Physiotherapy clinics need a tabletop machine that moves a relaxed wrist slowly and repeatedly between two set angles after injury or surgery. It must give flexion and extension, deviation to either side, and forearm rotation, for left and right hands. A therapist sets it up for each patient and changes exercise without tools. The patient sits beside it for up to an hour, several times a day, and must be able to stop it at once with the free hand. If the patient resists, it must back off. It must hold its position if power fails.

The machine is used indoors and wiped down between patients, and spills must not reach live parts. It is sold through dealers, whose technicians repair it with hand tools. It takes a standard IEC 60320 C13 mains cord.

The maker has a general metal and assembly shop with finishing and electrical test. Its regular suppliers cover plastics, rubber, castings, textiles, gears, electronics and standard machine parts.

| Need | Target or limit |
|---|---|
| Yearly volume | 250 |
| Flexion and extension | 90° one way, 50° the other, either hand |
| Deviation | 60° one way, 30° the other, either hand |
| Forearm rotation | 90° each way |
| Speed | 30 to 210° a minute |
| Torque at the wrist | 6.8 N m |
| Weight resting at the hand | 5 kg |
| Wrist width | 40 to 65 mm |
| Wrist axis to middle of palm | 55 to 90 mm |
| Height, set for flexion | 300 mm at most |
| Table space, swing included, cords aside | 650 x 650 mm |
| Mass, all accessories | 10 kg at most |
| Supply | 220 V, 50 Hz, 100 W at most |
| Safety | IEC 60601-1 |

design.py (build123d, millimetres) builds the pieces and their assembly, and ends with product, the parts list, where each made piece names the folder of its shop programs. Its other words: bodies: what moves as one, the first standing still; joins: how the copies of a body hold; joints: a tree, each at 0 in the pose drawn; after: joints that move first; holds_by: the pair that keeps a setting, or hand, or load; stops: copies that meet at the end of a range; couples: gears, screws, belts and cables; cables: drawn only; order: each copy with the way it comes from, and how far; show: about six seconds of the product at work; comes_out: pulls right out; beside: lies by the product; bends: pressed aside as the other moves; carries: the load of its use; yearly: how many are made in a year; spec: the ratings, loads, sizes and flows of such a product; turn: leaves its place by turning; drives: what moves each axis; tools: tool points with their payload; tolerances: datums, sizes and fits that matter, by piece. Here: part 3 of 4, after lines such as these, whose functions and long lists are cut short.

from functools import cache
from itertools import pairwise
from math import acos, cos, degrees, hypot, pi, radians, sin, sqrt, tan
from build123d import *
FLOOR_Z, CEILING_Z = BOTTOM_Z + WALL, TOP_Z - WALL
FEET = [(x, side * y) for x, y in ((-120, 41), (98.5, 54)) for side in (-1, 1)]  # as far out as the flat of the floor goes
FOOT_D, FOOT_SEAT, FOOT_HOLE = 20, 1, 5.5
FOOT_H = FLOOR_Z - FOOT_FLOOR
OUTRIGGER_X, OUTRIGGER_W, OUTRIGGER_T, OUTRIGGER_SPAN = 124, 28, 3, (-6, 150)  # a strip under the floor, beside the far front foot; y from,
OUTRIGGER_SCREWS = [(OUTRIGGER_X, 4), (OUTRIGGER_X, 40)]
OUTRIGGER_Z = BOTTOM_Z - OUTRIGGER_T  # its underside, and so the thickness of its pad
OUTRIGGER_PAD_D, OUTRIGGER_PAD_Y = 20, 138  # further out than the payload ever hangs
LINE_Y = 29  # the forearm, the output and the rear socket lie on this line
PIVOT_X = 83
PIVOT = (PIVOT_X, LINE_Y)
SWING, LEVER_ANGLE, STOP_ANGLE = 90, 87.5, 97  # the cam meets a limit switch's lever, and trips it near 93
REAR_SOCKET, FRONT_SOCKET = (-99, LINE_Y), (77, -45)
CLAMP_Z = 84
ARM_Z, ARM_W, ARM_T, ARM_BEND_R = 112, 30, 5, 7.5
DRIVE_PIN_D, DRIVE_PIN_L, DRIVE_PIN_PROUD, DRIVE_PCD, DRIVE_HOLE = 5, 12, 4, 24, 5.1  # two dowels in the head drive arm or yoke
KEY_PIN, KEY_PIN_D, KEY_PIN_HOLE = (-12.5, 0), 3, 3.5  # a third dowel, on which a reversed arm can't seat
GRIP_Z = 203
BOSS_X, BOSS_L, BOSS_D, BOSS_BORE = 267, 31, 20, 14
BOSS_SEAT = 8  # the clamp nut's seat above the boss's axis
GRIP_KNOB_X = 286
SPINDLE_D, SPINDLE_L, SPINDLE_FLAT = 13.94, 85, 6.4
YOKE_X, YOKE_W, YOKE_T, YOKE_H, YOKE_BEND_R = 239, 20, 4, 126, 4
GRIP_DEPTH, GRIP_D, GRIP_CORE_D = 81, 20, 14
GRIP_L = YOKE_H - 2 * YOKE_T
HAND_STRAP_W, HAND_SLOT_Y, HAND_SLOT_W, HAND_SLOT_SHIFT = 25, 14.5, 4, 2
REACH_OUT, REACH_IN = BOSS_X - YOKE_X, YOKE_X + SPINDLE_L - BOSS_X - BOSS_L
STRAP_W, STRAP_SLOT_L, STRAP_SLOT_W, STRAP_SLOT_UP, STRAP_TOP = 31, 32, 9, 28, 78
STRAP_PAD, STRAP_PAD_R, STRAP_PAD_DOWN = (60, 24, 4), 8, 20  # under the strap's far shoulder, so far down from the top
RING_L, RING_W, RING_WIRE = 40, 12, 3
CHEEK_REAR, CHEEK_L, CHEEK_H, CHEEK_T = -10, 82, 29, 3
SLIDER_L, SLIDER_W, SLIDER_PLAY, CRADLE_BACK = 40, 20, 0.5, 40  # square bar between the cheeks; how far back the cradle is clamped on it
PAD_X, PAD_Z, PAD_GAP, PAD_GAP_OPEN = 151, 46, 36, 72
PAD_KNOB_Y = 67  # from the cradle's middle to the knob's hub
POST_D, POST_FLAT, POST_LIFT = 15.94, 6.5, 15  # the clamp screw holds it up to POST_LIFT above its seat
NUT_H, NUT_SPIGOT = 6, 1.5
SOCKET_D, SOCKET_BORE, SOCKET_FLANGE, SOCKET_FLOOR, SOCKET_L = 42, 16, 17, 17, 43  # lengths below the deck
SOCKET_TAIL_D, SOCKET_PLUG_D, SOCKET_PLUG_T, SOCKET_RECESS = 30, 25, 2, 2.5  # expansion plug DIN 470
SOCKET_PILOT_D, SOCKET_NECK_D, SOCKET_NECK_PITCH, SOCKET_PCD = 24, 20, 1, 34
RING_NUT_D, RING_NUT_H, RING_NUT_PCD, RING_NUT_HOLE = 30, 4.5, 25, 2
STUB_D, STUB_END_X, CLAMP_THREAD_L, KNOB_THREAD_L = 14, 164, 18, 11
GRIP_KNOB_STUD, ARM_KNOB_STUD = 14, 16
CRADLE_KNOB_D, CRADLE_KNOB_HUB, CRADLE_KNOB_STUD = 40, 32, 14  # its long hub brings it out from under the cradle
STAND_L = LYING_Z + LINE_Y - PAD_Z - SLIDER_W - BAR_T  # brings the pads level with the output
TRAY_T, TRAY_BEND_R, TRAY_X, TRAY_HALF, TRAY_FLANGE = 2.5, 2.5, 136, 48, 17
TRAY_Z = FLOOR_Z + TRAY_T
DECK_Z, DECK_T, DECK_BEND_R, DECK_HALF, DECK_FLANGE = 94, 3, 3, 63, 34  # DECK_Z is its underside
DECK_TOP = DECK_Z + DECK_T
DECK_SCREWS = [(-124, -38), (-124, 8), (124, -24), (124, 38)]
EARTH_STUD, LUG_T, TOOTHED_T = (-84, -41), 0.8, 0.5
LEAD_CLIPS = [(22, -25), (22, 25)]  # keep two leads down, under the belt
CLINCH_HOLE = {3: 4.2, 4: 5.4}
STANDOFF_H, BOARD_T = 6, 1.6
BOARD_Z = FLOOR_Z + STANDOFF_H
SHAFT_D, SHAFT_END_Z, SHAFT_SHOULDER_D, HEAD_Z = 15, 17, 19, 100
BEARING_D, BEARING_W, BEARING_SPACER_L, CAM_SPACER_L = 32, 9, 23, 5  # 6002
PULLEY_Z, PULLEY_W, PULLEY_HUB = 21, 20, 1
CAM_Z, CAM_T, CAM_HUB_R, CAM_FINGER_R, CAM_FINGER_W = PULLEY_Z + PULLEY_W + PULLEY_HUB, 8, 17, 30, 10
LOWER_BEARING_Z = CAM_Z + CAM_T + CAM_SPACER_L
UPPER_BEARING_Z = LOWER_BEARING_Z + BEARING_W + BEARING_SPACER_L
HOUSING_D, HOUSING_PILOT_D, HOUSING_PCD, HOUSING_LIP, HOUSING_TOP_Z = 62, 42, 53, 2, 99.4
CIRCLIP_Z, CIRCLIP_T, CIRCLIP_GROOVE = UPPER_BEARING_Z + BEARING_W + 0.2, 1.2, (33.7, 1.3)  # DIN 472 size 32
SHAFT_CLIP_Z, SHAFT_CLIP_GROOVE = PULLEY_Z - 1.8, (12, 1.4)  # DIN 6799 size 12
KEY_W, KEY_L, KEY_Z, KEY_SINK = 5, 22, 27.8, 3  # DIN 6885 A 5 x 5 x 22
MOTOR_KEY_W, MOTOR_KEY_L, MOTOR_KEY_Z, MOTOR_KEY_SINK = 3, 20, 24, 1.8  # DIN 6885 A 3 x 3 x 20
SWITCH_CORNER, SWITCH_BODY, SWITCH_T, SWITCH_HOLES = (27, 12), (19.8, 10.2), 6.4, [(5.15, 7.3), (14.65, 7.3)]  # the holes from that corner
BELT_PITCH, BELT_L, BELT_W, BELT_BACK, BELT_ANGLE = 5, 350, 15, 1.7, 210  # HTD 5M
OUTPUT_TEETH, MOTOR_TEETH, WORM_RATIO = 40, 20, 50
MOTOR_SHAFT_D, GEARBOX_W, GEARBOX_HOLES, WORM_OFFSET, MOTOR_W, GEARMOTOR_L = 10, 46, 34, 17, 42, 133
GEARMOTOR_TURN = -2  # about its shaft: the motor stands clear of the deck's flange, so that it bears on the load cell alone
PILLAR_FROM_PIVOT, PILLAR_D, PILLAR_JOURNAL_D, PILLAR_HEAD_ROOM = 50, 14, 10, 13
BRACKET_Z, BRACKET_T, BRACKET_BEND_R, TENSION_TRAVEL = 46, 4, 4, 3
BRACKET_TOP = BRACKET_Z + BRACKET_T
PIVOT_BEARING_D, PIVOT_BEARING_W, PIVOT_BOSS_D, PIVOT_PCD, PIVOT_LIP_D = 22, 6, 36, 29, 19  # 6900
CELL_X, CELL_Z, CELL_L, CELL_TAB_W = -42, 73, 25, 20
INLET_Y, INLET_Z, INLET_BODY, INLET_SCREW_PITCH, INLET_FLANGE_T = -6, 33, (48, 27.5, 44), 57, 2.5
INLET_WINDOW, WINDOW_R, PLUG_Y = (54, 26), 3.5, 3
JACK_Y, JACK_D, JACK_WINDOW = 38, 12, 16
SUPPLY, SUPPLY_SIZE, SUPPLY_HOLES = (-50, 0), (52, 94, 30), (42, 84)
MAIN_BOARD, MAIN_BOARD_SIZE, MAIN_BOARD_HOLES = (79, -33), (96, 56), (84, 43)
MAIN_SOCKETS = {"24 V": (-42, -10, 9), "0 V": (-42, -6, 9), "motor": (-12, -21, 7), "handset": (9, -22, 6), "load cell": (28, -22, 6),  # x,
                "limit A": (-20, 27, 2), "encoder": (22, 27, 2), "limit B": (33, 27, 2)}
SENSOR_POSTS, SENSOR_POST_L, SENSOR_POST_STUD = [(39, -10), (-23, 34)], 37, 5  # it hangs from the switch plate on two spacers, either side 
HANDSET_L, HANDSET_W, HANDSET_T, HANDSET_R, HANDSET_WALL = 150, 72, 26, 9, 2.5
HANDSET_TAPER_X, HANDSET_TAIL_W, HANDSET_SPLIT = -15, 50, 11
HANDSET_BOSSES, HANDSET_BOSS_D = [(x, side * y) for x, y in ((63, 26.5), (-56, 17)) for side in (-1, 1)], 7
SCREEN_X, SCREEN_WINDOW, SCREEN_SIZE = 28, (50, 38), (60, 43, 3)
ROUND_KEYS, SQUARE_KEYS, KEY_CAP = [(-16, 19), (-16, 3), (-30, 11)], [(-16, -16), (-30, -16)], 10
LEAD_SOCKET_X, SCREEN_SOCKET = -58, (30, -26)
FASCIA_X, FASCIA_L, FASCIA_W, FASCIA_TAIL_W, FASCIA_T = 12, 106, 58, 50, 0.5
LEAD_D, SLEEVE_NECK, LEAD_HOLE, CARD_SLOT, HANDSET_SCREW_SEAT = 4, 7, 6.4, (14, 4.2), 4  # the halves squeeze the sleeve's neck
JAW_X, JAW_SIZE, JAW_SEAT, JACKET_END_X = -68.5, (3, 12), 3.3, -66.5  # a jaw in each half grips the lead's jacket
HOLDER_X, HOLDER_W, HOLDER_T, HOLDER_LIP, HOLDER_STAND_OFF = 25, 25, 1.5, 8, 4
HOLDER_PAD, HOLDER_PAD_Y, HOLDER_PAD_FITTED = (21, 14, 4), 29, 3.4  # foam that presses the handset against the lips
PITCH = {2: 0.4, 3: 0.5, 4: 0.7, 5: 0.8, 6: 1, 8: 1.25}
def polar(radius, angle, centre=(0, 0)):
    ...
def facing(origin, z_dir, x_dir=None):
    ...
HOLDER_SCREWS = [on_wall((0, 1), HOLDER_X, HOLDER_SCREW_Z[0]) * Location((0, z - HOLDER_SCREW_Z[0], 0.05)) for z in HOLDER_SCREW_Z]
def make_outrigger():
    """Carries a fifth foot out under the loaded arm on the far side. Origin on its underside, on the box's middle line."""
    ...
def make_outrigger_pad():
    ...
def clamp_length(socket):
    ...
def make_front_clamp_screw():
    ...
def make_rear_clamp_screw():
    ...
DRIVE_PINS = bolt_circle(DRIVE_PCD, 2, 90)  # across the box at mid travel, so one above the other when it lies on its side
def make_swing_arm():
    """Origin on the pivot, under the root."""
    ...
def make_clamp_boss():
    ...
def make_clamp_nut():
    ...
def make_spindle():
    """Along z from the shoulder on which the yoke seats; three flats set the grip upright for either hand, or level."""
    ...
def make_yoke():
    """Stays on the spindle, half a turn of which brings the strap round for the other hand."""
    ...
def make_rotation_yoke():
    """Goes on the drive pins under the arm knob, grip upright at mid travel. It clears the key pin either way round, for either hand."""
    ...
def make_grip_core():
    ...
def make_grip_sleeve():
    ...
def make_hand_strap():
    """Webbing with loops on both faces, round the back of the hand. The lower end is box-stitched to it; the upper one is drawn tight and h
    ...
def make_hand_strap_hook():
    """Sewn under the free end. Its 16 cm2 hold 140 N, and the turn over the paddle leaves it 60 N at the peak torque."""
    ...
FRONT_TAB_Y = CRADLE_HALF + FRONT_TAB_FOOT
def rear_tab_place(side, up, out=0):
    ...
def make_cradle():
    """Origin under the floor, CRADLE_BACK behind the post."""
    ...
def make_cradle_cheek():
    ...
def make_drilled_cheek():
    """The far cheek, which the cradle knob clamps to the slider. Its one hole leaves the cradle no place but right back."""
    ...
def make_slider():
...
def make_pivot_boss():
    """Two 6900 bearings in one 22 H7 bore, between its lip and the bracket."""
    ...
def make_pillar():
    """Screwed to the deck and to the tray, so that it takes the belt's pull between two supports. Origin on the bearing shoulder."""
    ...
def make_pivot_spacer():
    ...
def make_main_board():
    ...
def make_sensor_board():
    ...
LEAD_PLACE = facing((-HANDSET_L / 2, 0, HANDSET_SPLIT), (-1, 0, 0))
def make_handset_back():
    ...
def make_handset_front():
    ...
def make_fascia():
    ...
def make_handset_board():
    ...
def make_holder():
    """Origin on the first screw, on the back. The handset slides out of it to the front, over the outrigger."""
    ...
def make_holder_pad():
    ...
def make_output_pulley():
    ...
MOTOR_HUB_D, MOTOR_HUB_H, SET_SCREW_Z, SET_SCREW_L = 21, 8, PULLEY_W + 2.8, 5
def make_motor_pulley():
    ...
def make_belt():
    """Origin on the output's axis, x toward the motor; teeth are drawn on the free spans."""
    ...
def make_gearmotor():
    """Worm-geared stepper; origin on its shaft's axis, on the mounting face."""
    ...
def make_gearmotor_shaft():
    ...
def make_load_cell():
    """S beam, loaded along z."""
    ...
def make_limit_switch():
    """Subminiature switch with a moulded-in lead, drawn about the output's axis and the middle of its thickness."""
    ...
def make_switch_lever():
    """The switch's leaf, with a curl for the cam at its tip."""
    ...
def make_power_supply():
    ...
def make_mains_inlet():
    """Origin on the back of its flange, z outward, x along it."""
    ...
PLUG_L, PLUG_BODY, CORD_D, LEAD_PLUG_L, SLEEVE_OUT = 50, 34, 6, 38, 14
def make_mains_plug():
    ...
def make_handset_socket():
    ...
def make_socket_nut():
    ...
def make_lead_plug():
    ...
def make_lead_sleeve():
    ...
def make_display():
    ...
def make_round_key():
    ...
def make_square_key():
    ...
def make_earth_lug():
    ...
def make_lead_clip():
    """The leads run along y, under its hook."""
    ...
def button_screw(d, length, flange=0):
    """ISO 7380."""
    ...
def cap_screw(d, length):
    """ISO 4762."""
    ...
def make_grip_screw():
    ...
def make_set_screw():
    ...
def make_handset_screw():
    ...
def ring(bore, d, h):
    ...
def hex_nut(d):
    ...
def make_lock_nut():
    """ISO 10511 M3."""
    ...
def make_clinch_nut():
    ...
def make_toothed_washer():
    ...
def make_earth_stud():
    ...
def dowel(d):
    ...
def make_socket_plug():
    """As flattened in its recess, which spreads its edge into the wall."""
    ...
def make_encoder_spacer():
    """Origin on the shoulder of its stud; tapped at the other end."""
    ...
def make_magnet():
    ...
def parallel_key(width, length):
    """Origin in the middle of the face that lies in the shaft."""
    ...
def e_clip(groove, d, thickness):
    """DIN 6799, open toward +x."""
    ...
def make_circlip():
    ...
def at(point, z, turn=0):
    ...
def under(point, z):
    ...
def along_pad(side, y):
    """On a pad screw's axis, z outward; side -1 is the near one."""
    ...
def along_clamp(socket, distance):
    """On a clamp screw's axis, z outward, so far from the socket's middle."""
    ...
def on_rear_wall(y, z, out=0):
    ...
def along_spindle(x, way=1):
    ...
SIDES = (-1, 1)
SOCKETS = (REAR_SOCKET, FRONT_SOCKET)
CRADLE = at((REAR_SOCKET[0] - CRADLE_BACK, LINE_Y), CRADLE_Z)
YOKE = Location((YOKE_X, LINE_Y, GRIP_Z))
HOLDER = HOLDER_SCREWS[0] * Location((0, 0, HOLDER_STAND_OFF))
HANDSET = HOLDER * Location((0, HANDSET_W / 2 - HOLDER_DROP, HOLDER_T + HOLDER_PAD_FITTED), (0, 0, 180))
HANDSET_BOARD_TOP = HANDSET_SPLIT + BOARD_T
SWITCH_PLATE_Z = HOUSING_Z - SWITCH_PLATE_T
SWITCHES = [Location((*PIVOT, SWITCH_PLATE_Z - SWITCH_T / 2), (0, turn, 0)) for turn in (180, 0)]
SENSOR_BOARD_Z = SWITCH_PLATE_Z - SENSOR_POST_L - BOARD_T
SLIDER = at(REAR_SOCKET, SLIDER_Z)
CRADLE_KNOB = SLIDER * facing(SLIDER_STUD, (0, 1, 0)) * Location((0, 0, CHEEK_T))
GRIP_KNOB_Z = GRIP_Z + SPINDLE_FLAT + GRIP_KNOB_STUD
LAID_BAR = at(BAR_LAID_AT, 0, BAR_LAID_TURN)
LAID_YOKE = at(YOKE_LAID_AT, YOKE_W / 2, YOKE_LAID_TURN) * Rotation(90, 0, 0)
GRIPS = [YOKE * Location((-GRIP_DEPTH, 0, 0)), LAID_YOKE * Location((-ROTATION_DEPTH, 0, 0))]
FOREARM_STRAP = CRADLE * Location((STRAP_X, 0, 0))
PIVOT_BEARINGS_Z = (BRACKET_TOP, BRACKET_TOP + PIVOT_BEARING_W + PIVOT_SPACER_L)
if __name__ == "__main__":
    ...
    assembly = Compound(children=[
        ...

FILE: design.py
        at((OUTRIGGER_X, 0), OUTRIGGER_Z) * make_outrigger(),  # Outrigger-1
        *[under(p, OUTRIGGER_Z) * make_grip_screw() for p in OUTRIGGER_SCREWS],  # Outrigger screw
        at((OUTRIGGER_X, OUTRIGGER_PAD_Y), 0) * make_outrigger_pad(),  # Outrigger pad-1
        Location((0, 0, FLOOR_Z)) * make_tray(),  # Tray-1
        *[at(p, TRAY_Z) * make_clinch_nut() for p in FEET + OUTRIGGER_SCREWS],  # Foot nut
        *[under(p, DECK_Z - TRAY_T) * make_clinch_nut() for p in DECK_SCREWS],  # Deck nut
        *[at(p, FLOOR_Z) * ring(3, CLINCH_HOLE[3], STANDOFF_H) for p in STANDOFFS],  # Standoff
        at(EARTH_STUD, FLOOR_Z) * make_earth_stud(),  # Earth stud-1
        at(EARTH_STUD, TRAY_Z) * make_earth_lug(),  # Earth lug-1
        at(EARTH_STUD, TRAY_Z + LUG_T) * make_toothed_washer(),  # Toothed washer-1
        at(EARTH_STUD, TRAY_Z + LUG_T + TOOTHED_T) * hex_nut(4),  # Earth nut-1
        on_rear_wall(INLET_Y, INLET_Z) * make_mains_inlet(),  # Mains inlet-1
        *[on_rear_wall(y, z, INLET_FLANGE_T) * button_screw(3, 10) for y, z in INLET_SCREWS],  # Inlet screw
        *[on_rear_wall(y, z) * under((0, 0), -TRAY_T) * make_lock_nut() for y, z in INLET_SCREWS],  # Inlet nut
        on_rear_wall(PLUG_Y, INLET_Z, INLET_FLANGE_T) * make_mains_plug(),  # Mains plug-1
        on_rear_wall(JACK_Y, INLET_Z) * make_handset_socket(),  # Handset socket-1
        on_rear_wall(JACK_Y, INLET_Z, -TRAY_T - 2.5) * make_socket_nut(),  # Socket nut-1
        *[at(p, TRAY_Z) * make_lead_clip() for p in LEAD_CLIPS],  # Lead clip
        at(SUPPLY, BOARD_Z) * make_power_supply(),  # Power supply-1
        at(MAIN_BOARD, BOARD_Z) * make_main_board(),  # Main board-1
        *[at(p, BOARD_Z + BOARD_T) * button_screw(3, 6) for p in STANDOFFS],  # Board screw
        Location((0, 0, DECK_Z)) * make_deck(),  # Deck-1
        *[at(p, DECK_TOP) * button_screw(4, 8) for p in DECK_SCREWS],  # Deck screw
        *[at(p, DECK_Z, turn) * make_socket() for p, turn in zip(SOCKETS, (180, 0))],  # Socket
        *[at(p, DECK_Z - SOCKET_L + SOCKET_RECESS - SOCKET_PLUG_T) * make_socket_plug() for p in SOCKETS],  # Socket plug
        *[at(p, DECK_TOP) * at(q, 0) * button_screw(4, 8) for p in SOCKETS for q in SOCKET_SCREWS],  # Socket screw
        along_clamp(REAR_SOCKET, POST_FLAT) * make_rear_clamp_screw(),  # Rear clamp screw-1
        along_clamp(FRONT_SOCKET, POST_FLAT) * make_front_clamp_screw(),  # Front clamp screw-1
        *[along_clamp(p, POST_FLAT + clamp_length(p)) * make_clamp_knob() for p in SOCKETS],  # Clamp knob
        at(PIVOT, DECK_Z) * make_bearing_housing(),  # Bearing housing-1
        *[at(PIVOT, DECK_TOP) * at(p, 0) * button_screw(5, 10) for p in HOUSING_SCREWS],  # Housing screw
        *[at(PIVOT, z) * ring(21, BEARING_D, BEARING_W) for z in (LOWER_BEARING_Z, UPPER_BEARING_Z)],  # Bearing outer ring
        *[at(PIVOT, z) * ring(SHAFT_D, 20.4, BEARING_W) for z in (LOWER_BEARING_Z, UPPER_BEARING_Z)],  # Bearing inner ring
        at(PIVOT, LOWER_BEARING_Z + BEARING_W) * make_bearing_spacer(),  # Bearing spacer-1
        at(PIVOT, LOWER_BEARING_Z + BEARING_W) * make_outer_spacer(),  # Outer spacer-1
        at(PIVOT, CIRCLIP_Z) * make_circlip(),  # Circlip-1
        at(PIVOT, HOUSING_TOP_Z) * make_wiper_ring(),  # Wiper ring-1
        at(PIVOT, SHAFT_END_Z) * make_output_shaft(),  # Output shaft-1
        *[at(PIVOT, ARM_Z) * at(p, DRIVE_PIN_PROUD - DRIVE_PIN_L) * dowel(DRIVE_PIN_D) for p in DRIVE_PINS],  # Drive pin
        at(PIVOT, ARM_Z) * at(KEY_PIN, DRIVE_PIN_PROUD - DRIVE_PIN_L) * dowel(KEY_PIN_D),  # Key pin-1
        at(PIVOT, SHAFT_END_Z) * make_magnet(),  # Encoder magnet-1
        at((PIVOT_X, LINE_Y - SHAFT_D / 2 + KEY_SINK), KEY_Z + KEY_L / 2) * parallel_key(KEY_W, KEY_L),  # Key-1
        at(PIVOT, CAM_Z + CAM_T) * make_cam_spacer(),  # Cam spacer-1
        at(PIVOT, CAM_Z) * make_stop_cam(),  # Stop cam-1
        at(PIVOT, PULLEY_Z) * make_output_pulley(),  # Output pulley-1
        at(PIVOT, SHAFT_CLIP_Z) * e_clip(12, 23, 1.3),  # Shaft clip-1
        at(PIVOT, SWITCH_PLATE_Z) * make_switch_plate(),  # Switch plate-1
        *[at(PIVOT, 0) * under(p, SWITCH_PLATE_Z) * cap_screw(5, 10) for p in STOP_SCREWS],  # Stop screw
        *[place * make_limit_switch() for place in SWITCHES],  # Limit switch
        *[place * make_switch_lever() for place in SWITCHES],  # Limit switch lever
        *[at(PIVOT, 0) * under(p, SWITCH_PLATE_Z - SWITCH_T) * cap_screw(2, 10) for p in SWITCH_SCREWS],  # Switch screw
        *[at(PIVOT, 0) * under(p, SWITCH_PLATE_Z) * make_encoder_spacer() for p in SENSOR_POSTS],  # Encoder spacer
        at(PIVOT, SENSOR_BOARD_Z) * make_sensor_board(),  # Angle encoder board-1
        *[at(PIVOT, 0) * under(p, SENSOR_BOARD_Z) * button_screw(3, 6) for p in SENSOR_POSTS],  # Encoder screw
        at(PILLAR, BRACKET_TOP) * make_pillar(),  # Pillar-1
        *[place * button_screw(5, 10) for place in (at(PILLAR, DECK_TOP), under(PILLAR, FLOOR_Z))],  # Pillar screw
        *[at(PILLAR, z) * ring(PILLAR_JOURNAL_D, PIVOT_BEARING_D, PIVOT_BEARING_W) for z in PIVOT_BEARINGS_Z],  # Pivot bearing
        *[at(PILLAR, z + PIVOT_BEARING_W) * make_pivot_spacer() for z in PIVOT_BEARINGS_Z],  # Pivot spacer
        at(PILLAR, BRACKET_TOP) * make_pivot_boss(),  # Pivot boss-1
        at(PILLAR, BRACKET_Z) * make_reaction_bracket(),  # Reaction bracket-1
        *[at(PILLAR, 0) * under(p, BRACKET_Z) * cap_screw(3, 10) for p in PIVOT_SCREWS],  # Pivot screw
        facing((CELL_X, CELL_Y, CELL_Z), (0, 1, 0), (1, 0, 0)) * make_load_cell(),  # Load cell-1
        *[facing((CELL_X, y, CELL_Z), (0, side, 0)) * button_screw(5, 10) for side, y in zip(SIDES, (CELL_Y - BRACKET_T, DECK_HALF))],  # Cell screw
        at(MOTOR, BRACKET_TOP, GEARMOTOR_TURN) * make_gearmotor(),  # Gearmotor-1
        at(MOTOR, BRACKET_TOP) * make_gearmotor_shaft(),  # Gearmotor shaft-1
        *[at(MOTOR, 0) * under(p, BRACKET_Z) * button_screw(4, 12) for p in MOUNT_SCREWS],  # Gearmotor screw
        at(MOTOR, PULLEY_Z) * make_motor_pulley(),  # Motor pulley-1
        at(MOTOR, MOTOR_KEY_Z + MOTOR_KEY_L / 2) * Location((0, MOTOR_KEY_SINK - MOTOR_SHAFT_D / 2)) * parallel_key(MOTOR_KEY_W, MOTOR_KEY_L),  # Motor key-1
        at(MOTOR, PULLEY_Z) * facing((0, MOTOR_SHAFT_D / 2 + SET_SCREW_L, SET_SCREW_Z), (0, 1, 0)) * make_set_screw(),  # Set screw-1
        at(PIVOT, PULLEY_Z + (PULLEY_W - BELT_W) / 2, BELT_ANGLE) * make_belt(),  # Belt-1
        at(PIVOT, ARM_Z) * make_swing_arm(),  # Swing arm-1
        at(PIVOT, ARM_Z + ARM_T, 60) * make_arm_knob(),  # Arm knob-1
        along_spindle(BOSS_X) * make_clamp_boss(),  # Clamp boss-1

        at((GRIP_KNOB_X, LINE_Y), GRIP_Z + BOSS_SEAT) * make_clamp_nut(),  # Clamp nut-1
        at((GRIP_KNOB_X, LINE_Y), GRIP_KNOB_Z, 20) * make_grip_knob(),  # Grip knob-1
        along_spindle(YOKE_X) * make_spindle(),  # Spindle-1
        along_spindle(YOKE_X - YOKE_T, -1) * button_screw(6, 12, 13.6),  # Yoke screw-1
        along_spindle(YOKE_X + SPINDLE_L) * button_screw(8, 12, 17.8),  # Spindle screw-1
        YOKE * make_yoke(),  # Yoke-1
        LAID_YOKE * make_rotation_yoke(),  # Rotation yoke-1
        *[grip * Location((0, 0, -GRIP_L / 2)) * make_grip_core() for grip in GRIPS],  # Grip core
        *[grip * make_grip_sleeve() for grip in GRIPS],  # Grip sleeve
        *[grip * facing((0, 0, side * YOKE_H / 2), (0, 0, side)) * make_grip_screw() for grip in GRIPS for side in SIDES],  # Grip screw
        *[grip * Location((HAND_SLOT_SHIFT, 0, 0)) * make_hand_strap() for grip in GRIPS],  # Hand strap
        *[grip * Location((HAND_SLOT_SHIFT, 0, 0)) * make_hand_strap_hook() for grip in GRIPS],  # Hand strap hook
        CRADLE * make_cradle(),  # Cradle-1
        CRADLE * Location((CHEEK_REAR, -SLIDER_W / 2 - SLIDER_PLAY, 0), (90, 0, 0)) * make_cradle_cheek(),  # Cradle cheek-1
        CRADLE * Location((CHEEK_REAR, SLIDER_W / 2 + CHEEK_T, 0), (90, 0, 0)) * make_drilled_cheek(),  # Drilled cheek-1
        at(REAR_SOCKET, POST_END_Z) * make_post(),  # Post-1
        SLIDER * make_slider(),  # Slider-1
        CRADLE_KNOB * make_cradle_knob(),  # Cradle knob-1
        *[along_pad(side, FRONT_TAB_Y) * make_pad_nut() for side in SIDES],  # Pad nut
        CRADLE * make_liner(),  # Liner-1
        FOREARM_STRAP * make_forearm_strap(),  # Forearm strap-1
        *[FOREARM_STRAP * Location((0, 0, rise)) * make_forearm_strap_hook() for rise in (0, STRAP_LAYER)],  # Forearm strap hook
        FOREARM_STRAP * under_shoulder(STRAP_PAD_DOWN) * make_strap_pad(),  # Strap pad-1
        *[CRADLE * rear_tab_place(side, STRAP_SLOT_UP, RING_WIRE / 2) * make_strap_ring() for side in SIDES],  # Strap ring
        *[along_pad(side, DISC_BACK_Y) * make_pad_screw() for side in SIDES],  # Pad screw
        *[along_pad(side, PAD_KNOB_Y) * Rotation(0, 0, turn) * make_pad_knob() for side, turn in zip(SIDES, (14, 45))],  # Pad knob
        *[along_pad(side, DISC_BACK_Y + PAD_GROOVE[1]) * e_clip(4, 9, 0.7) for side in SIDES],  # Pad clip
        *[along_pad(side, DISC_BACK_Y) * make_pad_disc() for side in SIDES],  # Pad disc
        *[along_pad(side, PAD_GAP / 2) * make_wrist_pad() for side in SIDES],  # Wrist pad
        HOLDER * make_holder(),  # Handset holder-1
        *[place * ring(3.2, 8, HOLDER_STAND_OFF) for place in HOLDER_SCREWS],  # Holder spacer
        *[place * Location((0, 0, HOLDER_STAND_OFF + HOLDER_T)) * button_screw(3, 14) for place in HOLDER_SCREWS],  # Holder screw
        HOLDER * Location((0, HOLDER_PAD_Y, HOLDER_T)) * make_holder_pad(),  # Holder pad-1
        HANDSET * make_handset_back(),  # Handset back-1
        HANDSET * make_handset_front(),  # Handset front-1
        HANDSET * at((0, 0), HANDSET_SPLIT) * make_handset_board(),  # Handset board-1
        *[HANDSET * at(p, HANDSET_BOARD_TOP) * make_round_key() for p in ROUND_KEYS],  # Round key
        *[HANDSET * at(p, HANDSET_BOARD_TOP) * make_square_key() for p in SQUARE_KEYS],  # Square key
        HANDSET * at((SCREEN_X, 0), HANDSET_T - HANDSET_WALL) * make_display(),  # Display-1
        HANDSET * at((0, 0), HANDSET_T - FASCIA_T) * make_fascia(),  # Fascia-1
        *[HANDSET * under(p, HANDSET_SCREW_SEAT) * make_handset_screw() for p in HANDSET_BOSSES],  # Handset screw
        HANDSET * LEAD_PLACE * make_lead_sleeve(),  # Lead sleeve-1
        on_rear_wall(JACK_Y, INLET_Z, 2) * make_lead_plug(),  # Lead plug-1
        LAID_BAR * make_rotation_bar(),  # Rotation bar-1
        LAID_BAR * facing(BAR_POST, (-1, 0, 0), (0, 1, 0)) * Location((0, 0, -ROTATION_POST_L)) * make_rotation_post(),  # Rotation post-1
        LAID_BAR * Location(BAR_STAND) * make_rotation_stand(),  # Rotation stand-1
        LAID_BAR * Location(BAR_STAND) * Location((0, 0, STAND_L)) * make_slider(),  # Slider-2
    ])


# ---------------------------------------------------------------- product
BLUE, NAVY, WHITE, BLACK = "#82a0cc paint", "#34486a rubber", "#f7f7fa plastic", "#26262a plastic"
UP, DOWN, FRONT, REAR, FAR, NEAR = [0, 0, 1], [0, 0, -1], [1, 0, 0], [-1, 0, 0], [0, 1, 0], [0, -1, 0]
HOLDER_OUT = list(Plane(HOLDER).z_dir)
HOLDER_IN = [-v for v in HOLDER_OUT]


def made(folder, material, finish, **more):
    return {"folder": folder, "material": material, "finish": finish, **more}


def bought(name, finish, material, grams, **more):
    return {"bought": name, "finish": finish, "material": material, "grams": grams, **more}


def thread(male, d, start, end, pitch=None):
    return {"male": male, "d": d, "pitch": pitch or PITCH[d], "from": list(start), "to": list(end)}


def copies(name, count, first=1):
    return [f"{name}-{k}" for k in range(first, first + count)]


def put(names, way=None, travel=30, **more):
    step = {"put": [names] if isinstance(names, str) else names, **more}
    return {**step, "from": way, "travel": travel} if way else step


def spot(place, x=0, y=0, z=0):
    return [round(v, 2) for v in (place * Location((x, y, z))).position]


def bends(radius, *corners):
    """Points and directions along straights through the corners, each corner rounded."""
    corners = [Vector(p) for p in corners]
    ways = [(b - a).normalized() for a, b in pairwise(corners)]
    points = [(corners[0], ways[0])]
    for corner, into, out in zip(corners[1:], ways, ways[1:]):
        set_back = radius * into.cross(out).length / (1 + into.dot(out))
        points += [(corner - into * set_back, into), (corner + out * set_back, out)]
    return [*points, (corners[-1], ways[-1])]


def cable(d, finish, points):
    return {"d": d, "finish": finish, "through": [["frame", [round(v, 2) for v in p], [round(v, 3) for v in way]] for p, way in points]}


def lead(d, colour, *corners):
    return cable(d, f"{colour} plastic", bends(3.2 * d, *corners))


def coiled_lead(start, end, turns=13, radius=13, pitch=5.5):
    """From the handset down into a coil that lies on the table, and on to its plug."""
    x, y, z = start[0] - 54, start[1] + radius, radius + 2.1
    coil = [(Vector(x - pitch * k / 4, *polar(radius, 180 + 90 * k, (y, z))), Vector(-pitch / (2 * pi), *polar(radius, 270 + 90 * k)).normalized()) for k in range(4 * turns - 1)]
    last = coil[-1][0]
    return cable(LEAD_D, "light grey plastic", [*bends(13, start, (x, *start[1:]), (x, start[1], z + 10)), *coil,
                                           *bends(13, last + Vector(0, 0, 2), (last.X, last.Y, end[2]), (end[0] - 15, y - 30, end[2]), (end[0] - 15, *end[1:]), end)[2:]])


def on_main_board(x, y, up):
    return (MAIN_BOARD[0] + x, MAIN_BOARD[1] + y, BOARD_Z + BOARD_T + up)


def from_above(plug, z):
    return [(*MAIN_PLUGS[plug][:2], z), MAIN_PLUGS[plug]]


MAIN_PLUGS = {name: on_main_board(*place) for name, place in MAIN_SOCKETS.items()}
INLET_BACK, SUPPLY_END, TERMINAL_Z = INLET_BODY[2] - TRAY_X, SUPPLY_SIZE[1] / 2, BOARD_Z + 8
SWITCH_LEAD_X, SWITCH_LEAD_Y, SWITCH_LEAD_Z, FLOOR_RUN_Z = SWITCH_CORNER[0] + SWITCH_BODY[0] / 2, LINE_Y + SWITCH_CORNER[1] + SWITCH_BODY[1], SWITCH_PLATE_Z - SWITCH_T / 2, BOARD_Z + BOARD_T + 2


def pad_steps(k, way):
    inward = [-v for v in way]
    return [put(f"Pad screw-{k}", way, 60), put(f"Pad disc-{k}", path=[[0, 8 * inward[1], 0], [0, 0, 70]]), put(f"Pad clip-{k}", path=[[7 * way[1], 0, 0], [0, 8 * inward[1], 0], [0, 0, 70]]),
            put(f"Wrist pad-{k}", path=[[0, 3 * inward[1], 0], [0, 0, 100]]), put(f"Pad knob-{k}", way)]


def grip_steps(k):
    grip = Plane(GRIPS[k - 1])
    mouth, lower, upper = list(-grip.x_dir), list(-grip.z_dir), list(grip.z_dir)
    return [{"group": f"handle {k}", "steps": [put(f"Grip core-{k}"), put(f"Grip sleeve-{k}", upper, 120)]},
            put([f"@handle {k}"], mouth, 35), put(f"Grip screw-{2 * k - 1}", lower, 15), put(f"Grip screw-{2 * k}", upper, 15),
            {"group": f"hand strap {k}", "steps": [put(f"Hand strap-{k}"), put(f"Hand strap hook-{k}", mouth, 30)]},
            put([f"@hand strap {k}"], in_place="threaded")]


def pad_joints(k, side):
    axis = {"at": spot(along_pad(side, FRONT_TAB_Y)), "axis": [0, side, 0]}
    return [{"name": f"pad screw {k}", "type": "screw", "on": "cradle", "moves": f"pad screw {k}", **axis, "pitch": PITCH[8], "range": [(FRONT_TAB_Y + NUT_H - PAD_KNOB_Y) * 360 / PITCH[8], (PAD_GAP_OPEN - PAD_GAP) / 2 * 360 / PITCH[8]]},
            {"name": f"pad swivel {k}", "type": "hinge", "on": f"pad screw {k}", "moves": f"pad {k}", **axis, "holds_by": "hand"}]  # free; the forearm and the cradle keep it from turning


product = {
    "name": "Wrist rehabilitation robot (continuous passive motion machine)",
    "yearly": 250,
    "pieces": {
        "Upper shell": made("upper_shell", "ABS V0", WHITE),
        "Lower shell": made("lower_shell", "ABS V0", WHITE),
        "Waist band": made("waist_band", "rubber EPDM", NAVY),
        "Ring nut": made("ring_nut", "aluminium 6061-T6", "black anodised aluminium", threads=[thread(False, SOCKET_NECK_D, (0, 0, 0), (0, 0, RING_NUT_H), SOCKET_NECK_PITCH)]),
        "Outrigger": made("outrigger", "structural steel S355", BLUE),
        "Tray": made("tray", "mild steel S235", "zinc steel"),
        "Deck": made("deck", "mild steel S235", "zinc steel"),
        "Socket": made("socket", "free-cutting steel 11SMnPb30", "zinc steel", threads=[
            thread(True, SOCKET_NECK_D, (0, 0, SOCKET_SHOULDER + 2), (0, 0, SOCKET_TOP), SOCKET_NECK_PITCH),
            thread(False, 8, (SOCKET_D / 2, 0, CLAMP_Z - DECK_Z), (SOCKET_BORE / 2 - 1, 0, CLAMP_Z - DECK_Z))]),
        **{f"{end} clamp screw": made(f"{end.lower()}_clamp_screw", "stainless steel 303", "polished stainless steel", threads=[
            thread(True, 8, (0, 0, 0), (0, 0, CLAMP_THREAD_L - 3)), thread(True, 8, (0, 0, clamp_length(p) + 3), (0, 0, clamp_length(p) + KNOB_THREAD_L))])
           for end, p in zip(("Rear", "Front"), SOCKETS)},
        "Bearing housing": made("bearing_housing", "aluminium 6061-T6", "aluminium"),
        "Output shaft": made("output_shaft", "stainless steel 303", "polished stainless steel"),
        "Bearing spacer": made("bearing_spacer", "stainless steel 303", "stainless steel"),
        "Outer spacer": made("outer_spacer", "aluminium 6061-T6", "aluminium"),
        "Cam spacer": made("cam_spacer", "stainless steel 303", "stainless steel"),
        "Stop cam": made("stop_cam", "mild steel S235", "zinc steel"),
        "Switch plate": made("switch_plate", "mild steel S235", "zinc steel"),
        "Wiper ring": made("wiper_ring", "foam", "black rubber"),
        "Pillar": made("pillar", "stainless steel 303", "stainless steel"),
        "Pivot spacer": made("pivot_spacer", "stainless steel 303", "stainless steel"),
        "Pivot boss": made("pivot_boss", "aluminium 6061-T6", "aluminium"),
        "Reaction bracket": made("reaction_bracket", "mild steel S235", "zinc steel"),
        "Main board": made("main_board", "FR4", "green plastic"),
        "Angle encoder board": made("sensor_board", "FR4", "green plastic"),
        "Swing arm": made("swing_arm", "structural steel S355", BLUE),
        "Clamp boss": made("clamp_boss", "mild steel S235", BLUE),
        "Clamp nut": made("clamp_nut", "mild steel S235", BLUE),
        "Spindle": made("spindle", "stainless steel 303", "polished stainless steel"),
        "Yoke": made("yoke", "mild steel S235", BLUE),
        "Grip core": made("grip_core", "aluminium 6061-T6", "aluminium"),
        "Grip sleeve": made("grip_sleeve", "rubber EPDM", "#3c3e45 rubber"),
        "Hand strap": made("hand_strap", "fabric", "black fabric"),
        "Hand strap hook": made("hand_strap_hook", "fabric", "black fabric"),
        "Cradle": made("cradle", "mild steel S235", BLUE),
        "Cradle cheek": made("cradle_cheek", "mild steel S235", BLUE),
        "Drilled cheek": made("drilled_cheek", "mild steel S235", BLUE),
        "Post": made("post", "stainless steel 304", "stainless steel"),
        "Slider": made("slider", "stainless steel 304", "stainless steel"),
        "Pad nut": made("pad_nut", "mild steel S235", BLUE, threads=[thread(False, 8, (0, 0, -NUT_SPIGOT), (0, 0, NUT_H))]),
        "Liner": made("liner", "foam", "#222224 rubber"),
        "Forearm strap": made("forearm_strap", "fabric", "black fabric"),
        "Forearm strap hook": made("forearm_strap_hook", "fabric", "black fabric"),
        "Strap pad": made("strap_pad", "foam", "#38467a fabric"),
        "Strap ring": made("strap_ring", "stainless steel 304", "polished stainless steel"),
        "Pad screw": made("pad_screw", "stainless steel 303", "stainless steel", threads=[thread(True, 8, (0, 0, 0), (0, 0, PAD_SCREW_L))]),
        "Pad disc": made("pad_disc", "aluminium 6061-T6", "#e4e4d6 paint"),
        "Wrist pad": made("wrist_pad", "foam", "#3e3e44 rubber"),
        "Rotation bar": made("rotation_bar", "mild steel S235", BLUE),
        "Rotation post": made("rotation_post", "stainless steel 304", "stainless steel"),
        "Rotation yoke": made("rotation_yoke", "mild steel S235", BLUE),
        "Rotation stand": made("rotation_stand", "mild steel S235", BLUE),
        "Holder pad": made("holder_pad", "foam", "#222224 rubber"),
        "Handset holder": made("holder", "stainless steel 304", "stainless steel"),
        "Handset back": made("handset_back", "PA12", "white plastic"),
        "Handset front": made("handset_front", "PA12", "white plastic"),
        "Handset board": made("handset_board", "FR4", "green plastic"),
        "Fascia": made("fascia", "PET", "#9cc8ee plastic"),
        "Gearmotor": bought(GEARMOTOR := f"worm gearmotor {WORM_RATIO}:1, 4 N m, self-locking, with NEMA 17 stepper motor 24 V 2 A 0.59 N m", "dark grey paint", "aluminium", 880,
                            threads=[thread(False, 4, (*p, 0), (*p, 9)) for p in GEARBOX_SCREWS]),
        "Gearmotor shaft": bought(GEARMOTOR, "steel", "steel", 30),
        "Output pulley": bought(f"timing pulley HTD 5M, {OUTPUT_TEETH} teeth, 15 wide, bore 15 with keyway", "aluminium", "aluminium", 160),
        "Motor pulley": bought(f"timing pulley HTD 5M, {MOTOR_TEETH} teeth, 15 wide, bore 10 with keyway", "aluminium", "aluminium", 42,
                               threads=[thread(False, 4, (0, MOTOR_HUB_D / 2, SET_SCREW_Z), (0, MOTOR_SHAFT_D / 2, SET_SCREW_Z))]),
        "Belt": bought(f"timing belt HTD {BELT_L}-5M-{BELT_W}, 5 mm pitch", "black rubber", "rubber", 21),
        "Load cell": bought("miniature S-beam load cell 200 N, M5", "aluminium", "aluminium", 20, threads=[thread(False, 5, (0, 0, 0), (0, 0, 7.8)), thread(False, 5, (0, 0, CELL_L), (0, 0, CELL_L - 7.8))]),
        "Limit switch": bought(LIMIT_SWITCH := "subminiature leaf-lever limit switch, 30 V 1 A, normally closed, with lead", "black plastic", "plastic", 2),
        "Limit switch lever": bought(LIMIT_SWITCH, "stainless steel", "spring steel", 0.3, flexible=True),
        "Power supply": bought("enclosed medical power supply, 230 V to 24 V 2.7 A 65 W", "#303236 plastic", "plastic", 230),
        "Mains inlet": bought("IEC 60320 C14 inlet with filter, two 1 A fuses and two-pole switch, 250 V", "black plastic", "plastic", 75),
        "Mains plug": bought("IEC 60320 C13 plug with strain relief, moulded on a cord 3 x 0.75 mm2", "white plastic", "PVC", 30),
        "Earth lug": bought("crimp ring terminal M4", "tin", "copper", 1),
        "Toothed washer": bought("toothed lock washer DIN 6797 A 4.3", "zinc steel", "spring steel", 0.1),
        "Handset socket": bought("push-pull panel socket, 6 poles, M12 x 1", "nickel", "brass", 10, threads=[thread(True, JACK_D, (0, 0, 0), (0, 0, -12), 1)]),
        "Socket nut": bought("panel nut M12 x 1", "nickel", "brass", 1, threads=[thread(False, JACK_D, (0, 0, 0), (0, 0, 2.5), 1)]),
        "Lead plug": bought("push-pull cable plug, 6 poles", "light grey plastic", "plastic", 12),
        "Lead sleeve": bought("strain relief sleeve, moulded on the coiled 4 mm lead", "white rubber", "rubber", 1),
        "Display": bought("2.4 inch colour TFT display, SPI, 3.3 V", "#14262e plastic", "glass", 16),
        "Round key": bought("tactile switch 6 x 6 with round cap", "#2f6fc4 plastic", "plastic", 1),
        "Square key": bought("tactile switch 6 x 6 with square cap", "#1d3f7a plastic", "plastic", 1),
        "Clamp knob": bought("star knob 50, M8 insert, thread lock", BLACK, "PA6", 28, threads=[thread(False, 8, (0, 0, 0), (0, 0, KNOB_THREAD_L + 1))]),
        "Pad knob": bought("star knob 42, M8 insert, thread lock", BLACK, "PA6", 20, threads=[thread(False, 8, (0, 0, 0), (0, 0, KNOB_THREAD_L + 1))]),
        "Arm knob": bought("star knob 50 with steel stud M8 x 16 and nylon locking patch", BLACK, "PA6", 36, threads=[thread(True, 8, (0, 0, 0), (0, 0, -ARM_KNOB_STUD))]),
        "Grip knob": bought("star knob 45 with steel stud M6 x 14", BLACK, "PA6", 25, threads=[thread(True, 6, (0, 0, 0), (0, 0, -GRIP_KNOB_STUD))]),
        "Cradle knob": bought("star knob 40 with long hub and steel stud M6 x 14", BLACK, "PA6", 28, threads=[thread(True, 6, (0, 0, 0), (0, 0, -CRADLE_KNOB_STUD))]),
        "Socket plug": bought("expansion plug DIN 470 25, set in sealant", "zinc steel", "steel", 8),
        "Encoder spacer": bought(f"hexagon spacer M3 x {SENSOR_POST_L}, male and female, thread lock", "zinc steel", "steel", 7, threads=[
            thread(True, 3, (0, 0, 0), (0, 0, -SENSOR_POST_STUD)), thread(False, 3, (0, 0, SENSOR_POST_L), (0, 0, SENSOR_POST_L - 7))]),
        "Grommet": bought("rubber grommet for a 17 mm hole", "black rubber", "rubber", 1),
        "Side foot": bought("self-adhesive recessed bumper 15 x 6", "#d5dde6 plastic", "rubber", 1),
        "Foot": bought(f"rubber foot {FOOT_D} x {FOOT_H} with steel washer, for M4", "black rubber", "rubber", 2),
        "Outrigger pad": bought(f"self-adhesive rubber disc {OUTRIGGER_PAD_D} x {OUTRIGGER_Z}", "black rubber", "rubber", 0.4),
        "Holder spacer": bought("nylon spacer 3.2 x 8 x 4", "white plastic", "PA6", 0.2),
        "Circlip": bought("internal retaining ring DIN 472 32 x 1.2", "blackened steel", "spring steel", 2, flexible=True),
        "Key": bought("parallel key DIN 6885 A 5 x 5 x 22", "steel", "steel", 4),
        "Motor key": bought("parallel key DIN 6885 A 3 x 3 x 20", "steel", "steel", 1.4),
        "Encoder magnet": bought("neodymium magnet 6 x 2.5, magnetised across its diameter", "nickel", "neodymium", 0.5),
        "Lead clip": bought("self-adhesive cable clip 14 x 14", "white plastic", "PA6", 0.6),
        # The yoke's screw is set at the works, before the grip goes in. At 7 N m it presses the shoulder with 6 kN; the peak torque at the shortest reach lifts 4.7.
        "Yoke screw": bought("flanged button head screw ISO 7380-2 M6 x 12, thread lock", "polished stainless steel", "stainless steel", 5, threads=[thread(True, 6, (0, 0, 0), (0, 0, -12))]),
        "Spindle screw": bought("flanged button head screw ISO 7380-2 M8 x 12, thread lock", "polished stainless steel", "stainless steel", 9, threads=[thread(True, 8, (0, 0, 0), (0, 0, -12))]),
        **{name: {"bought": standard} for standard, names in {
            "BEARING 6002": ["Bearing outer ring", "Bearing inner ring"],
            "BEARING 6900": ["Pivot bearing"],
            "DIN6799 12": ["Shaft clip"],
            "DIN6799 4": ["Pad clip"],
            "ISO2338 5x12": ["Drive pin"],
            "ISO2338 3x12": ["Key pin"],
            "CLINCH M4": ["Foot nut", "Deck nut"],
            "STANDOFF M3x6": ["Standoff"],
            "STUD M4x12": ["Earth stud"],
            "ISO4032 M4": ["Earth nut"],
            "ISO10511 M3": ["Inlet nut"],
            "ISO7380 M3x6": ["Board screw", "Encoder screw"],
            "ISO7380 M3x10": ["Inlet screw"],
            "ISO7380 M3x14 nylon locking patch": ["Holder screw"],
            "ISO7380 M4x8": ["Foot screw", "Deck screw", "Socket screw"],
            "ISO7380 M4x12 thread lock": ["Gearmotor screw"],
            "ISO7380 M5x10 thread lock": ["Housing screw", "Pillar screw", "Cell screw"],
            "ISO4762 M2x10": ["Switch screw"],
            "ISO4762 M3x10 thread lock": ["Pivot screw"],
            "ISO4762 M5x10 thread lock": ["Stop screw"],
            "ISO10642 M4x12 thread lock": ["Grip screw", "Outrigger screw"],
            "ISO4026 M4x5 thread lock": ["Set screw"],
            "TAPPING 2.9x16": ["Handset screw"]}.items() for name in names},
    },
    "bodies": {
        "frame": ["Tray-1"],  # with the reaction bracket, which the load cell lets swing only by hundredths of a millimetre
        "arm": ["Output shaft-1", *copies("Bearing inner ring", 2), "Bearing spacer-1", "Cam spacer-1", "Stop cam-1", "Key-1", "Output pulley-1", "Shaft clip-1", "Encoder magnet-1",
                *copies("Drive pin", 2), "Key pin-1", "Swing arm-1", "Arm knob-1", "Clamp boss-1", "Clamp nut-1"],
        "motor pulley": ["Gearmotor shaft-1", "Motor key-1", "Motor pulley-1", "Set screw-1"],
        "grip": ["Spindle-1", "Spindle screw-1", "Yoke screw-1", "Yoke-1", "Grip core-1", "Grip sleeve-1", *copies("Grip screw", 2), "Hand strap-1", "Hand strap hook-1"],
        "grip knob": ["Grip knob-1"],
        "cradle": ["Post-1", "Slider-1", "Cradle knob-1", "Cradle-1", "Cradle cheek-1", "Drilled cheek-1", *copies("Pad nut", 2), "Liner-1", "Forearm strap-1", *copies("Forearm strap hook", 2), "Strap pad-1", *copies("Strap ring", 2)],
        "rear clamp": ["Rear clamp screw-1", "Clamp knob-1"],
        "front clamp": ["Front clamp screw-1", "Clamp knob-2"],
        **{f"pad screw {k}": [f"Pad screw-{k}", f"Pad knob-{k}", f"Pad clip-{k}"] for k in (1, 2)},
        **{f"pad {k}": [f"Pad disc-{k}", f"Wrist pad-{k}"] for k in (1, 2)},
    },
    "joins": [
        *[[name, "Tray-1", "press"] for name in [*copies("Foot nut", 6), *copies("Deck nut", 4), *copies("Standoff", len(STANDOFFS)), "Earth stud-1"]],
        *[[name, "Output shaft-1", "press"] for name in [*copies("Bearing inner ring", 2), *copies("Drive pin", 2), "Key pin-1"]],
        *[[f"Socket plug-{k}", f"Socket-{k}", "press"] for k in (1, 2)],
        ["Circlip-1", "Bearing housing-1", "snap"], ["Shaft clip-1", "Output shaft-1", "snap"], ["Encoder magnet-1", "Output shaft-1", "glue"],
        ["Clamp boss-1", "Swing arm-1", "weld"], ["Clamp nut-1", "Clamp boss-1", "weld"],  # TIG fillets; 309L filler where stainless meets mild steel
        ["Post-1", "Slider-1", "weld"], ["Rotation post-1", "Rotation bar-1", "weld"], ["Rotation stand-1", "Rotation bar-1", "weld"], ["Slider-2", "Rotation stand-1", "weld"],
        *[[name, "Cradle-1", "weld"] for name in ["Cradle cheek-1", "Drilled cheek-1", *copies("Pad nut", 2)]],  # the cheeks on their outer sides only
        ["Liner-1", "Cradle-1", "glue"], *[[f"Grip sleeve-{k}", f"Grip core-{k}", "glue"] for k in (1, 2)],
        *[[f"Hand strap hook-{k}", f"Hand strap-{k}", "sew"] for k in (1, 2)], *[[name, "Forearm strap-1", "sew"] for name in [*copies("Forearm strap hook", 2), "Strap pad-1"]],
        # Webbing goes round a bar and is sewn or hooked to itself, with no knot
        ["Hand strap-1", "Yoke-1", "tie"], ["Hand strap-2", "Rotation yoke-1", "tie"], *[["Forearm strap-1", name, "tie"] for name in copies("Strap ring", 2)],
        *[join for k in (1, 2) for join in ([f"Wrist pad-{k}", f"Pad disc-{k}", "glue"], [f"Pad clip-{k}", f"Pad screw-{k}", "snap"], [f"Grommet-{k}", "Upper shell-1", "snap"],
                                            [f"Side foot-{k}", "Lower shell-1", "glue"], [f"Lead clip-{k}", "Tray-1", "glue"])],
        ["Outrigger pad-1", "Outrigger-1", "glue"], ["Side foot-3", "Upper shell-1", "glue"], ["Waist band-1", "Upper shell-1", "glue"],  # the band's groove is filled with MS polymer sealant
        # Both plugs pull out by hand; the grip of its contacts holds the first, a latch the second
        ["Mains plug-1", "Mains inlet-1", "press"], ["Lead plug-1", "Handset socket-1", "press"],
        *[[name, "Handset board-1", "solder"] for name in [*copies("Round key", 3), *copies("Square key", 2)]],
        ["Display-1", "Handset front-1", "glue"], ["Fascia-1", "Handset front-1", "glue"], ["Holder pad-1", "Handset holder-1", "glue"],
        ["Handset back-1", "Handset holder-1", "rests"],  # the pad also presses it against the lips
    ],
    "joints": [
        # Flexion and extension use -50 to 90 (mirrored for the other hand), deviation -30 to 60, pronation and supination all of it.
        # The cradle clamps only right back: at any reach and pad gap the upright grip stays over 30 from cradle and knobs, and the level yoke over 10.
        # If the arm meets anything, the drive reverses at the set load, and the torque trip stops it at the peak.
        {"name": "wrist", "type": "hinge", "on": "frame", "moves": "arm", "at": [*PIVOT, ARM_Z], "axis": DOWN, "range": [-SWING, SWING]},
        {"name": "gearmotor", "type": "hinge", "on": "frame", "moves": "motor pulley", "at": [*MOTOR, BRACKET_TOP], "axis": DOWN, "holds_by": ["Gearmotor-1", "Gearmotor shaft-1"]},
        {"name": "grip knob", "type": "screw", "on": "arm", "moves": "grip knob", "at": [GRIP_KNOB_X, LINE_Y, GRIP_Z], "axis": UP, "pitch": PITCH[6], "range": [0, 4320], "comes_out": True},
        {"name": "grip", "type": "turn-slide", "on": "arm", "moves": "grip", "at": [BOSS_X, LINE_Y, GRIP_Z], "axis": FRONT, "range": {"slide": [-REACH_IN, REACH_OUT], "turn": [-180, 180]},
         "after": {"grip knob": 720}, "holds_by": ["Grip knob-1", "Spindle-1"]},
        {"name": "rear clamp", "type": "screw", "on": "frame", "moves": "rear clamp", "at": [*REAR_SOCKET, CLAMP_Z], "axis": REAR, "pitch": PITCH[8], "range": [0, 3960], "comes_out": True},
        {"name": "front clamp", "type": "screw", "on": "frame", "moves": "front clamp", "at": [*FRONT_SOCKET, CLAMP_Z], "axis": FRONT, "pitch": PITCH[8],
         "range": [(SOCKET_D / 2 - POST_FLAT - CLAMP_THREAD_L) * 360 / PITCH[8], 3960], "comes_out": True},
        {"name": "cradle lift", "type": "slide", "on": "frame", "moves": "cradle", "at": [*REAR_SOCKET, CLAMP_Z], "axis": UP, "range": [0, POST_LIFT],
         "after": {"rear clamp": 180}, "holds_by": ["Rear clamp screw-1", "Post-1"]},  # with the clamp screw two turns out, the post lifts out for cleaning
        *pad_joints(1, -1), *pad_joints(2, 1),
    ],
    "stops": [{"joint": "grip.slide", "at": -REACH_IN, "between": ["Spindle screw-1", "Clamp boss-1"]},
              {"joint": "grip.slide", "at": REACH_OUT, "between": ["Yoke-1", "Clamp boss-1"]},
              {"joint": "cradle lift", "at": 0, "between": ["Post-1", "Socket-1"]},
              {"joint": "cradle lift", "at": POST_LIFT, "between": ["Post-1", "Rear clamp screw-1"]}],
    "couples": [{"follows": "gearmotor", "drive": "wrist", "between": ["Motor pulley-1", "Output pulley-1"], "belt": "Belt-1"}],
    "bends": [pair for k in (1, 2) for pair in ([f"Wrist pad-{k}", "Cradle-1"], [f"Limit switch lever-{k}", "Stop cam-1"])],
    # 210 degrees a minute; the worm locks itself, so there is no brake.
    "drives": [{"joint": "wrist", "by": ["Gearmotor-1", "Gearmotor shaft-1"], "rated": 6.8, "peak": 7.6, "speed": 3.5, "brake": False}],
    # With the payload at full reach to the far side, the outrigger keeps the box from rocking over.
    "tools": [{"on": "Grip sleeve-1", "at": [YOKE_X - GRIP_DEPTH, LINE_Y, GRIP_Z], "payload_kg": 5}],
    "beside": ["Rotation bar-1", "Rotation post-1", "Rotation stand-1", "Slider-2",
               "Rotation yoke-1", "Grip core-2", "Grip sleeve-2", *copies("Grip screw", 2, 3), "Hand strap-2", "Hand strap hook-2"],
    "carries": [{"on": ["Liner-1"], "newtons": 50}],

    # Mains, 220 V 1 A: cord, fused inlet with its switch, power supply; the earth goes to its own stud on the tray.
    # 24 V 2.7 A: power supply to J1 of the main board, fused at 2 A; it feeds the stepper driver and the 5 V converter.
    # 5 V 1 A: converter on the main board; it feeds the handset through a 0.5 A fuse.
    # 3.3 V 0.6 A: a regulator on each of main and handset board; logic, load cell, angle encoder, display, sounder.
    # Stepper motor: TMC2209, 0.85 A a winding, four cores from J2. The worm holds without a brake.
    # Limit switches: J3 and J4, into the gate that enables the driver. Stop: each of the five keys pulls a core of its own in the handset lead low,
    # which clears a flip-flop ahead of the same gate; the driver stays off until the controller, at START, asks for it anew.
    # Load cell: on J7, to an HX711 for the controller's reversing, and to a comparator that opens that gate at the peak torque. A watchdog resets a controller that hangs.
    # With the box on its side the gearmotor's weight lies on the cell; for rotation the controller therefore shifts the comparator's zero by one fixed step.
    # Angle encoder: I2C on J6. Handset: RS-485 on J8, through the rear socket and the coiled lead.
    "cables": [
        lead(CORD_D, "white", (-TRAY_X - INLET_FLANGE_T - PLUG_BODY, PLUG_Y, INLET_Z), (-240, PLUG_Y, INLET_Z), (-280, PLUG_Y, 26), (-312, PLUG_Y, 3.1)),
        *[lead(2, colour, (INLET_BACK, y, z), (INLET_BACK + 8, y, z), (INLET_BACK + 8, SUPPLY_END + out, z), (x, SUPPLY_END + out, TERMINAL_Z), (x, SUPPLY_END, TERMINAL_Z))
          for colour, x, y, z, out in (("brown", SUPPLY[0] - 5, 12, 22, 7), ("blue", SUPPLY[0] + 5, 2, 26, 10))],
        lead(2, "#9ab520", (INLET_BACK, -20, INLET_Z), (INLET_BACK + 8, -20, INLET_Z), (INLET_BACK + 8, EARTH_STUD[1], 28), (EARTH_STUD[0] - 25, EARTH_STUD[1], 28), (EARTH_STUD[0] - 25, EARTH_STUD[1], TRAY_Z + 2),
             (EARTH_STUD[0] - 15, EARTH_STUD[1], TRAY_Z + 2)),
        *[lead(2, colour, (x, -SUPPLY_END, TERMINAL_Z), (x, -SUPPLY_END - out, TERMINAL_Z), (0, -SUPPLY_END - out, TERMINAL_Z), (22, MAIN_PLUGS[plug][1], 38), *from_above(plug, 38))
          for colour, x, out, plug in (("red", SUPPLY[0] - 5, 11, "24 V"), ("black", SUPPLY[0] + 5, 7.5, "0 V"))],
        lead(3, "black", (-104, -48, BRACKET_TOP), (-104, -48, 39), (-80, -61, 39), (45, -61, 39), *from_above("motor", 39)),
        lead(4, "grey", spot(on_rear_wall(JACK_Y, INLET_Z, -18)), (-102, JACK_Y, INLET_Z), (-102, 66, INLET_Z), (24, 66, INLET_Z), (24, 36, 13), (24, -38, 13), (24, -66, 30), (60, -66, 44),
             *from_above("handset", 44)),
        lead(2.5, "black", (CELL_X + 10, 55, CELL_Z), (19.5, 55, CELL_Z), (19.5, 55, 12), (19.5, -42, 12), (19.5, -71, 28), (MAIN_PLUGS["load cell"][0], -71, 34), *from_above("load cell", 34)),
        lead(2, "grey", (PIVOT_X, LINE_Y - 14, FLOOR_RUN_Z), (PIVOT_X, 4.5, FLOOR_RUN_Z), (MAIN_PLUGS["encoder"][0], 4.5, FLOOR_RUN_Z), MAIN_PLUGS["encoder"]),
        *[lead(2, "black", (x, SWITCH_LEAD_Y, SWITCH_LEAD_Z), (x, SWITCH_LEAD_Y + 8, SWITCH_LEAD_Z), (x, SWITCH_LEAD_Y + 8, FLOOR_RUN_Z), (MAIN_PLUGS[plug][0], 25, FLOOR_RUN_Z), MAIN_PLUGS[plug])
          for x, plug in ((PIVOT_X - SWITCH_LEAD_X, "limit A"), (PIVOT_X + SWITCH_LEAD_X, "limit B"))],
        coiled_lead(spot(HANDSET, JACKET_END_X, 0, HANDSET_SPLIT), spot(on_rear_wall(JACK_Y, INLET_Z, 2 + LEAD_PLUG_L))),
        *[lead(0.8, colour, *(spot(HANDSET, *p) for p in ((JACKET_END_X, y / 4, HANDSET_SPLIT), (JACKET_END_X + 2.7, y / 4, HANDSET_SPLIT), (JACKET_END_X + 2.7, y, 22), (LEAD_SOCKET_X, y, 22), (LEAD_SOCKET_X, y, HANDSET_BOARD_TOP + 6))))
          for colour, y in zip(("black", "red", "yellow", "black", "green", "white"), range(5, -6, -2))],
        lead(0.9, "grey", spot(HANDSET, *SCREEN_SOCKET, HANDSET_BOARD_TOP + 4), spot(HANDSET, *SCREEN_SOCKET, 22), spot(HANDSET, SCREEN_SOCKET[0], -SCREEN_SIZE[1] / 2, 22)),
    ],
    "order": [
        put("Tray-1"),
        put(copies("Foot nut", 6), UP, 10), put(copies("Deck nut", 4), DOWN, 10), put([*copies("Standoff", len(STANDOFFS)), "Earth stud-1"], DOWN, 15),
        *[put(f"{name}-1", UP, 15) for name in ("Earth lug", "Toothed washer", "Earth nut")],
        put(["Mains inlet-1", "Handset socket-1"], REAR, 50), put(copies("Inlet screw", 2), REAR, 10), put(["Socket nut-1", *copies("Inlet nut", 2)], FRONT, 20),
        put(copies("Lead clip", 2), UP, 10),
        put(["Power supply-1", "Main board-1"], path=[[0, 0, 40], [0, 130, 0]]), put(copies("Board screw", len(STANDOFFS)), UP, 40),
        {"group": "drive", "steps": [
            put("Deck-1"),
            {"group": "bearings", "steps": [
                put("Bearing housing-1"), put(["Bearing outer ring-1", "Bearing inner ring-1"], UP, 50), put(["Bearing spacer-1", "Outer spacer-1"], UP, 40),
                put(["Bearing outer ring-2", "Bearing inner ring-2"], UP, 20), put("Circlip-1", UP, 10)]},
            put(["@bearings"], DOWN, 50), put(copies("Housing screw", 4), UP, 15),
            *[{"group": f"socket {k}", "steps": [put(f"Socket-{k}"), put(f"Socket plug-{k}", DOWN, 10)]} for k in (1, 2)],
            put(["@socket 1"], DOWN, 50), put(["@socket 2"], DOWN, 50), put(copies("Socket screw", 8), UP, 15),
            {"group": "output", "steps": [put("Output shaft-1"), put([*copies("Drive pin", 2), "Key pin-1"], UP, 15)]},
            put(["@output"], UP, 90), put("Encoder magnet-1", DOWN, 10),
            {"group": "switches", "steps": [put("Switch plate-1"), put([*copies("Limit switch", 2), *copies("Limit switch lever", 2)], DOWN, 10), put(copies("Switch screw", 4), DOWN, 15)]},
            put(["@switches"], DOWN, 40), put(copies("Stop screw", 2), DOWN, 15),
            put("Cam spacer-1", DOWN, 45), put("Key-1", NEAR, 10), put("Stop cam-1", DOWN, 40),
            {"group": "rocker", "steps": [
                put("Pivot boss-1"), put("Pivot bearing-2", DOWN, 35), put("Pivot spacer-1", DOWN, 30), put("Pivot bearing-1", DOWN, 10),
                put("Reaction bracket-1", DOWN, 40), put(copies("Pivot screw", 4), DOWN, 15), put("Pillar-1", DOWN, 55), put("Pivot spacer-2", UP, 20),
                put("Load cell-1", FAR, 15), put("Cell screw-1", NEAR, 15),
                put(["Gearmotor-1", "Gearmotor shaft-1"], UP, 50), put(copies("Gearmotor screw", 4), DOWN, 15), put("Motor key-1", NEAR, 5)]},
            put(["@rocker"], DOWN, 60), put("Pillar screw-1", UP, 15), put("Cell screw-2", FAR, 15),
            put(["Output pulley-1", "Motor pulley-1"], DOWN, 45), put("Set screw-1", FAR, 10), put("Shaft clip-1", REAR, 20),
            put("Belt-1", in_place="wound"),  # an endless belt, slipped on with the pulleys and tensioned by the gearmotor's slots
            put(copies("Encoder spacer", 2), DOWN, 45), put("Angle encoder board-1", DOWN, 15), put(copies("Encoder screw", 2), DOWN, 15)]},
        put(["@drive"], path=[[0, 0, 30], [0, -160, 0]]), put(copies("Deck screw", 4), UP, 15), put("Pillar screw-2", DOWN, 15),
        {"group": "lower shell", "steps": [put("Lower shell-1"), put(copies("Side foot", 2), NEAR, 10)]},
        put(["@lower shell"], DOWN, 100), put(copies("Foot", 4), DOWN, 10), put(copies("Foot screw", 4), DOWN, 15),
        put("Outrigger-1", DOWN, 10), put(copies("Outrigger screw", 2), DOWN, 15), put("Outrigger pad-1", DOWN, 10),
        put(copies("Holder spacer", 2), HOLDER_OUT, 10), put("Handset holder-1", HOLDER_OUT, 10), put(copies("Holder screw", 2), HOLDER_OUT, 15), put("Holder pad-1", HOLDER_OUT, 10),
        put("Wiper ring-1", UP, 20),
        {"group": "upper shell", "steps": [put("Upper shell-1"), put("Waist band-1", DOWN, 15), put("Grommet-1", FRONT, 10), put("Grommet-2", REAR, 10), put("Side foot-3", NEAR, 10)]},
        put(["@upper shell"], UP, 70), put(copies("Ring nut", 2), UP, 10),
        put("Front clamp screw-1", FRONT, 80), put("Clamp knob-2", FRONT, 15),
        {"group": "swing arm", "steps": [put("Swing arm-1"), put("Clamp boss-1", UP, 15), put("Clamp nut-1", UP, 10)]},
        put(["@swing arm"], UP, 10), put("Arm knob-1", UP, 20),
        {"group": "grip", "steps": [put("Yoke-1"), put("Spindle-1", FRONT, 10), put("Yoke screw-1", REAR, 15), *grip_steps(1)]},
        put(["@grip"], REAR, 62), put("Spindle screw-1", FRONT, 15), put("Grip knob-1", UP, 15),
        {"group": "post", "steps": [put("Post-1"), put("Slider-1", UP, 10)]},
        put(["@post"], UP, 60), put("Rear clamp screw-1", REAR, 60), put("Clamp knob-1", REAR, 15),
        {"group": "cradle", "steps": [
            put("Cradle-1"), put("Cradle cheek-1", NEAR, 20), put("Drilled cheek-1", FAR, 20), put("Pad nut-1", NEAR, 10), put("Pad nut-2", FAR, 10),
            put("Liner-1", UP, 60), put("Strap ring-1", NEAR, 20), put("Strap ring-2", FAR, 20),
            {"group": "forearm strap", "steps": [put("Forearm strap-1"), put(copies("Forearm strap hook", 2), REAR, 35), put("Strap pad-1", DOWN, 10)]},
            put(["@forearm strap"], in_place="threaded"),
            *pad_steps(1, NEAR), *pad_steps(2, FAR)]},
        put(["@cradle"], UP, 60), put("Cradle knob-1", FAR, 20),
